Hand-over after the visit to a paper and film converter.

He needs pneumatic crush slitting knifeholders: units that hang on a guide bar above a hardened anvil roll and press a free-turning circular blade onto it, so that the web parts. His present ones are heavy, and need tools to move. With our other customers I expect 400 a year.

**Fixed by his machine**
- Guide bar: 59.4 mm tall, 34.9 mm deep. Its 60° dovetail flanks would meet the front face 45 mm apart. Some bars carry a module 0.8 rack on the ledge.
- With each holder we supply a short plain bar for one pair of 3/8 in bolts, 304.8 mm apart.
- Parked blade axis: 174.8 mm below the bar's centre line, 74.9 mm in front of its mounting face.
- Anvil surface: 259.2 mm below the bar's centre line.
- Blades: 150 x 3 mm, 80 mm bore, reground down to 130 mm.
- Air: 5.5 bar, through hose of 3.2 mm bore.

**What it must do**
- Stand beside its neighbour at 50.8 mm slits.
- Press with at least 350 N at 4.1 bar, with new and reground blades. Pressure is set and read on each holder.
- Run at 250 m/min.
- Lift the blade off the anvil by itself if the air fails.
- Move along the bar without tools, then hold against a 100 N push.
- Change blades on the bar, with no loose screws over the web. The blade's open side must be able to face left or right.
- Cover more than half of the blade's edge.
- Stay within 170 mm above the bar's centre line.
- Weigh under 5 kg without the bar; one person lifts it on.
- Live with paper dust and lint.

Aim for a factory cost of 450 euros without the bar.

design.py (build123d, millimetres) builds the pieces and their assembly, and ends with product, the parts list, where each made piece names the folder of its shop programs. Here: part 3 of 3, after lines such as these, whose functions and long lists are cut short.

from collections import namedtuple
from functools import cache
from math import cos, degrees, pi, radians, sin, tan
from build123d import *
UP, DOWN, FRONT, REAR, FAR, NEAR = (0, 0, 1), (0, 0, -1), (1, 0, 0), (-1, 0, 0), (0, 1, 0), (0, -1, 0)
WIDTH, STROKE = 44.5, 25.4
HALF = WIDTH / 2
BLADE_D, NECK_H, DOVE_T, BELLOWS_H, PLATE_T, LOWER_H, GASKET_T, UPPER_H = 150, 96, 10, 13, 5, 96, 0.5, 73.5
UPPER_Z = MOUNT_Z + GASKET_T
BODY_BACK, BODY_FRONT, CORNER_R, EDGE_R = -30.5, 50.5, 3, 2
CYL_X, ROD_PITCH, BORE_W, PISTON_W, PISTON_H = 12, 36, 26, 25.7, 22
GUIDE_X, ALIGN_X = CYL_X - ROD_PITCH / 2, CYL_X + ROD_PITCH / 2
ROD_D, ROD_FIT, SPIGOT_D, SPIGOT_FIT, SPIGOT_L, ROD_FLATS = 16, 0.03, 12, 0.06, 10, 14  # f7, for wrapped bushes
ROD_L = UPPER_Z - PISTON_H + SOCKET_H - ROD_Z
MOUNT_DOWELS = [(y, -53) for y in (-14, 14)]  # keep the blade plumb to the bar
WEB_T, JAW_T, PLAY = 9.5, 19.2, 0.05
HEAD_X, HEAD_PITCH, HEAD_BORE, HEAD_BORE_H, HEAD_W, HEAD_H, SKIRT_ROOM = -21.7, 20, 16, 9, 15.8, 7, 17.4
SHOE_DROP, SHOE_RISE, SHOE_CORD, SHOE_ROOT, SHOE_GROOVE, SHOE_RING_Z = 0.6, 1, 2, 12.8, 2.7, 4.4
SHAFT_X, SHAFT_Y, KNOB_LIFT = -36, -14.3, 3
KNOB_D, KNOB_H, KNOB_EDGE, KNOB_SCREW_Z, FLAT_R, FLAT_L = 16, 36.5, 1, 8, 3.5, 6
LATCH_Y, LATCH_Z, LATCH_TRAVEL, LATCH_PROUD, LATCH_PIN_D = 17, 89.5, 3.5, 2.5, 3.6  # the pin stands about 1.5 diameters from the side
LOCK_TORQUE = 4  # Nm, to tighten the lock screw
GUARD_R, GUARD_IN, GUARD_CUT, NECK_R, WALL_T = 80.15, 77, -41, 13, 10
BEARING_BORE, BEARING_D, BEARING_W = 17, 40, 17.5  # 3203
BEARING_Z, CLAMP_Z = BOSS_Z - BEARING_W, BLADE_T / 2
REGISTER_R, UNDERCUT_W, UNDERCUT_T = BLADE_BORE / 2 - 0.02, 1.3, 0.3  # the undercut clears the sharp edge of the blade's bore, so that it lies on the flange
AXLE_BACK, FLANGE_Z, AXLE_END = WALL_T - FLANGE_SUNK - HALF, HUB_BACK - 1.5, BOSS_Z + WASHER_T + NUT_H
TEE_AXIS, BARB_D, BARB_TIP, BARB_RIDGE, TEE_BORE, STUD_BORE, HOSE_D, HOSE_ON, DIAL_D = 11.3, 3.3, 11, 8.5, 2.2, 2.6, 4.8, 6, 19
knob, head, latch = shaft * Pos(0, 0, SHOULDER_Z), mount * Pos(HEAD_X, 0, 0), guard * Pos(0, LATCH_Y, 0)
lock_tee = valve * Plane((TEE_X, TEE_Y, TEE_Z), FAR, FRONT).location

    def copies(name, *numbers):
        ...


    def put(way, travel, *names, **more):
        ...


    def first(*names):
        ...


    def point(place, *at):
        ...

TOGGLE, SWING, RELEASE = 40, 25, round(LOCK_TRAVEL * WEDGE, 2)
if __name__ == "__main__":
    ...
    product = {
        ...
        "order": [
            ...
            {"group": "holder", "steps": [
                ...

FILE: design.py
                put(DOWN, 20, "@plate"),
                {"group": "dovetail", "steps": [
                    first("Dovetail-1"), put(UP, 15, "Guide rod-1", "Alignment rod-1"), put(FRONT, 70, "Lock screw-1"),
                    put(NEAR, 30, *copies("Lock plunger", 1, 2)), put(DOWN, 15, *copies("Key pin", 1, 2)), put(UP, 105, "Bellows-1")]},
                put(DOWN, 110, "@dovetail"),
                # The plate is locked last: the rods have centred it, and a fixture holds the drawn-out dovetail square to the back plate.
                put(DOWN, 15, *copies("Plate screw", 1, 2, 3, 4), aside={name: (0, 0, -40) for name in (
                    "Dovetail-1", "Guide rod-1", "Alignment rod-1", "Lock screw-1", *copies("Lock plunger", 1, 2), *copies("Key pin", 1, 2), "Bellows-1")}),
                put(UP, 100, "Return spring-1"),
                {"group": "piston", "steps": [first("Piston-1"), put(UP, 10, "Piston O-ring-1", "Guide screw O-ring-1", "Alignment screw O-ring-1")]},
                put(UP, 30, "@piston"), put(UP, 30, "Guide rod screw-1", "Alignment rod screw-1"), put(UP, 10, "Gasket-1"),
                {"group": "head", "steps": [
                    first("Upper body-1"), put(UP, 10, "Sealed plug-2"), put(DOWN, 10, "Sealed plug-3", "Orifice-1"),
                    {"group": "regulator", "steps": [first("Regulator-1", "Regulator knob-1"), put(REAR, 20, "O-ring-4", "Nose O-ring-1")]},
                    {"group": "gauge", "steps": [first("Gauge-1", "Gauge window-1"), put(REAR, 10, "Nose O-ring-2")]},
                    {"group": "valve", "steps": [first("Toggle valve-1", "Toggle lever-1"), put(REAR, 20, "O-ring-5", "Nose O-ring-3")]},
                    put(FRONT, 50, "@regulator"), put(FRONT, 40, "@gauge"), put(FRONT, 40, "@valve"), put(FRONT, 25, *copies("Valve screw", 1, 2)),
                    put(NEAR, 25, "Regulator set screw-1", "Gauge set screw-1"), put(REAR, 40, "Air elbow-1")]},
                put(UP, 80, "@head"), put(UP, 90, *copies("Body screw", 1, 2, 3, 4)),
                {"put": ["Link hose-1"], "in_place": "threaded"}]},  # its inner end goes on the elbow before the head is fitted
            put(REAR, 90, "@holder", aside={name: (0, 0, -LATCH_TRAVEL) for name in ("Latch pin-1", "Latch bar-1", *copies("Latch ball", 1, 2))}),
            put(FAR, 160, "Guide bar-1"), put(FRONT, 20, *copies("Stop screw", 1, 2))],
        "show": [
            {"move": {"knob.slide": KNOB_LIFT}, "seconds": 0.4}, {"move": {"traverse": 50}, "seconds": 1},
            {"move": {"knob.slide": 0}, "seconds": 0.4}, {"move": {"toggle": TOGGLE}, "seconds": 0.3},
            {"move": {"stroke": STROKE, "pressure": 180}, "seconds": 0.8}, {"move": {"blade": 720}, "seconds": 2, "steady": True},
            {"move": {"toggle": 0}, "seconds": 0.3}, {"move": {"stroke": 0}, "seconds": 0.8}],
        "spec": {
            "size": [2 * GUARD_R, None, point(knob, 0, 0, KNOB_H)[2]], "rpm": 650, "mates": [["Valve block-1", "10-32"]],
            "loads": [{"on": "Blade-1", "newtons": 454, "way": UP, "at": (0, 0, 0)}, {"in": "Lower body-1", "bar": 4.1}, {"in": "Valve block-1", "bar": 5.5},
                      {"joint": "lock", "newton_metres": LOCK_TORQUE}],
            "flows": [  # the piston gets 4.1 bar at most, behind the regulator; a shut way is also vented
                {"of": "air", "bar": 5.5, "in": point(lock_tee, 0, 0, TEE_AXIS), "out": (ALIGN_X, 0, UPPER_Z - 1.5),
                 "open": {"toggle": TOGGLE}, "shut": {"toggle": 0}, "bore": 1},
                {"of": "air", "bar": 5.5, "in": point(lock_tee, 0, 0, TEE_AXIS), "out": point(head, 0, 0, HEAD_BORE_H - 0.7),
                 "open": {"knob.slide": 0}, "shut": {"knob.slide": KNOB_LIFT}, "bore": 1}]},
        "tolerances": {  # seal bores, dowels, rods f7, bearing seats and blade register
            "Lower body": {"general": "ISO 2768-mK", "datums": [(BODY_BACK, 7, 10), (CYL_X, -HALF, 10)], "features": [
                {"at": (ALIGN_X + BORE_W / 2, 0, LOWER_H - 20), "size": "H8", "ra": 0.4},
                *[{"at": (CYL_X, side * BORE_W / 2, LOWER_H - 20), "place": 0.03, "ra": 0.4} for side in (-1, 1)],
                *[{"at": (BODY_BACK + 2, y, LOWER_H + z), "position": 0.03} for y, z in MOUNT_DOWELS]]},
            "Back plate": {"general": "ISO 2768-mK", "datums": [(0, 7, -50), (-JAW_T / 2, -HALF, -10)],
                           "features": [{"at": (-2, y, z), "position": 0.03} for y, z in MOUNT_DOWELS]},
            "Gear block": {"general": "ISO 2768-mK", "datums": [(-2, 8, 0)],
                           "features": [{"at": (HEAD_X, (HEAD_PITCH + HEAD_BORE) / 2, SHOE_RING_Z), "size": "H9", "ra": 0.8}]},
            **{name: {"general": "ISO 2768-mK", "datums": [(ROD_D / 2 - 1.5, 0, ROD_L)],
                      "features": [{"at": ((ROD_D - ROD_FIT) / 2, 0, ROD_L / 2), "size": [-0.004, 0.014], "ra": 0.4}]} for name in ("Guide rod", "Alignment rod")},
            "Hub": {"general": "ISO 2768-mK", "datums": [(43, 0, -CLAMP_Z), (BEARING_D / 2 - 0.01, 0, 4)],
                    "features": [{"at": (BEARING_D / 2 - 0.01, 0, 4), "size": "JS7"}, {"at": (REGISTER_R, 0, 0), "size": "h7", "position": 0.03}]},
            "Axle": {"general": "ISO 2768-mK", "datums": [(10, 0, AXLE_BACK), (-BEARING_BORE / 2, 0, 4)], "features": [{"at": (-BEARING_BORE / 2, 0, 4), "size": "h6"}]}},
        "stands": False,
        "mounted": ["Guide bar-1"],
        "part_of": "slitting machine",
    }
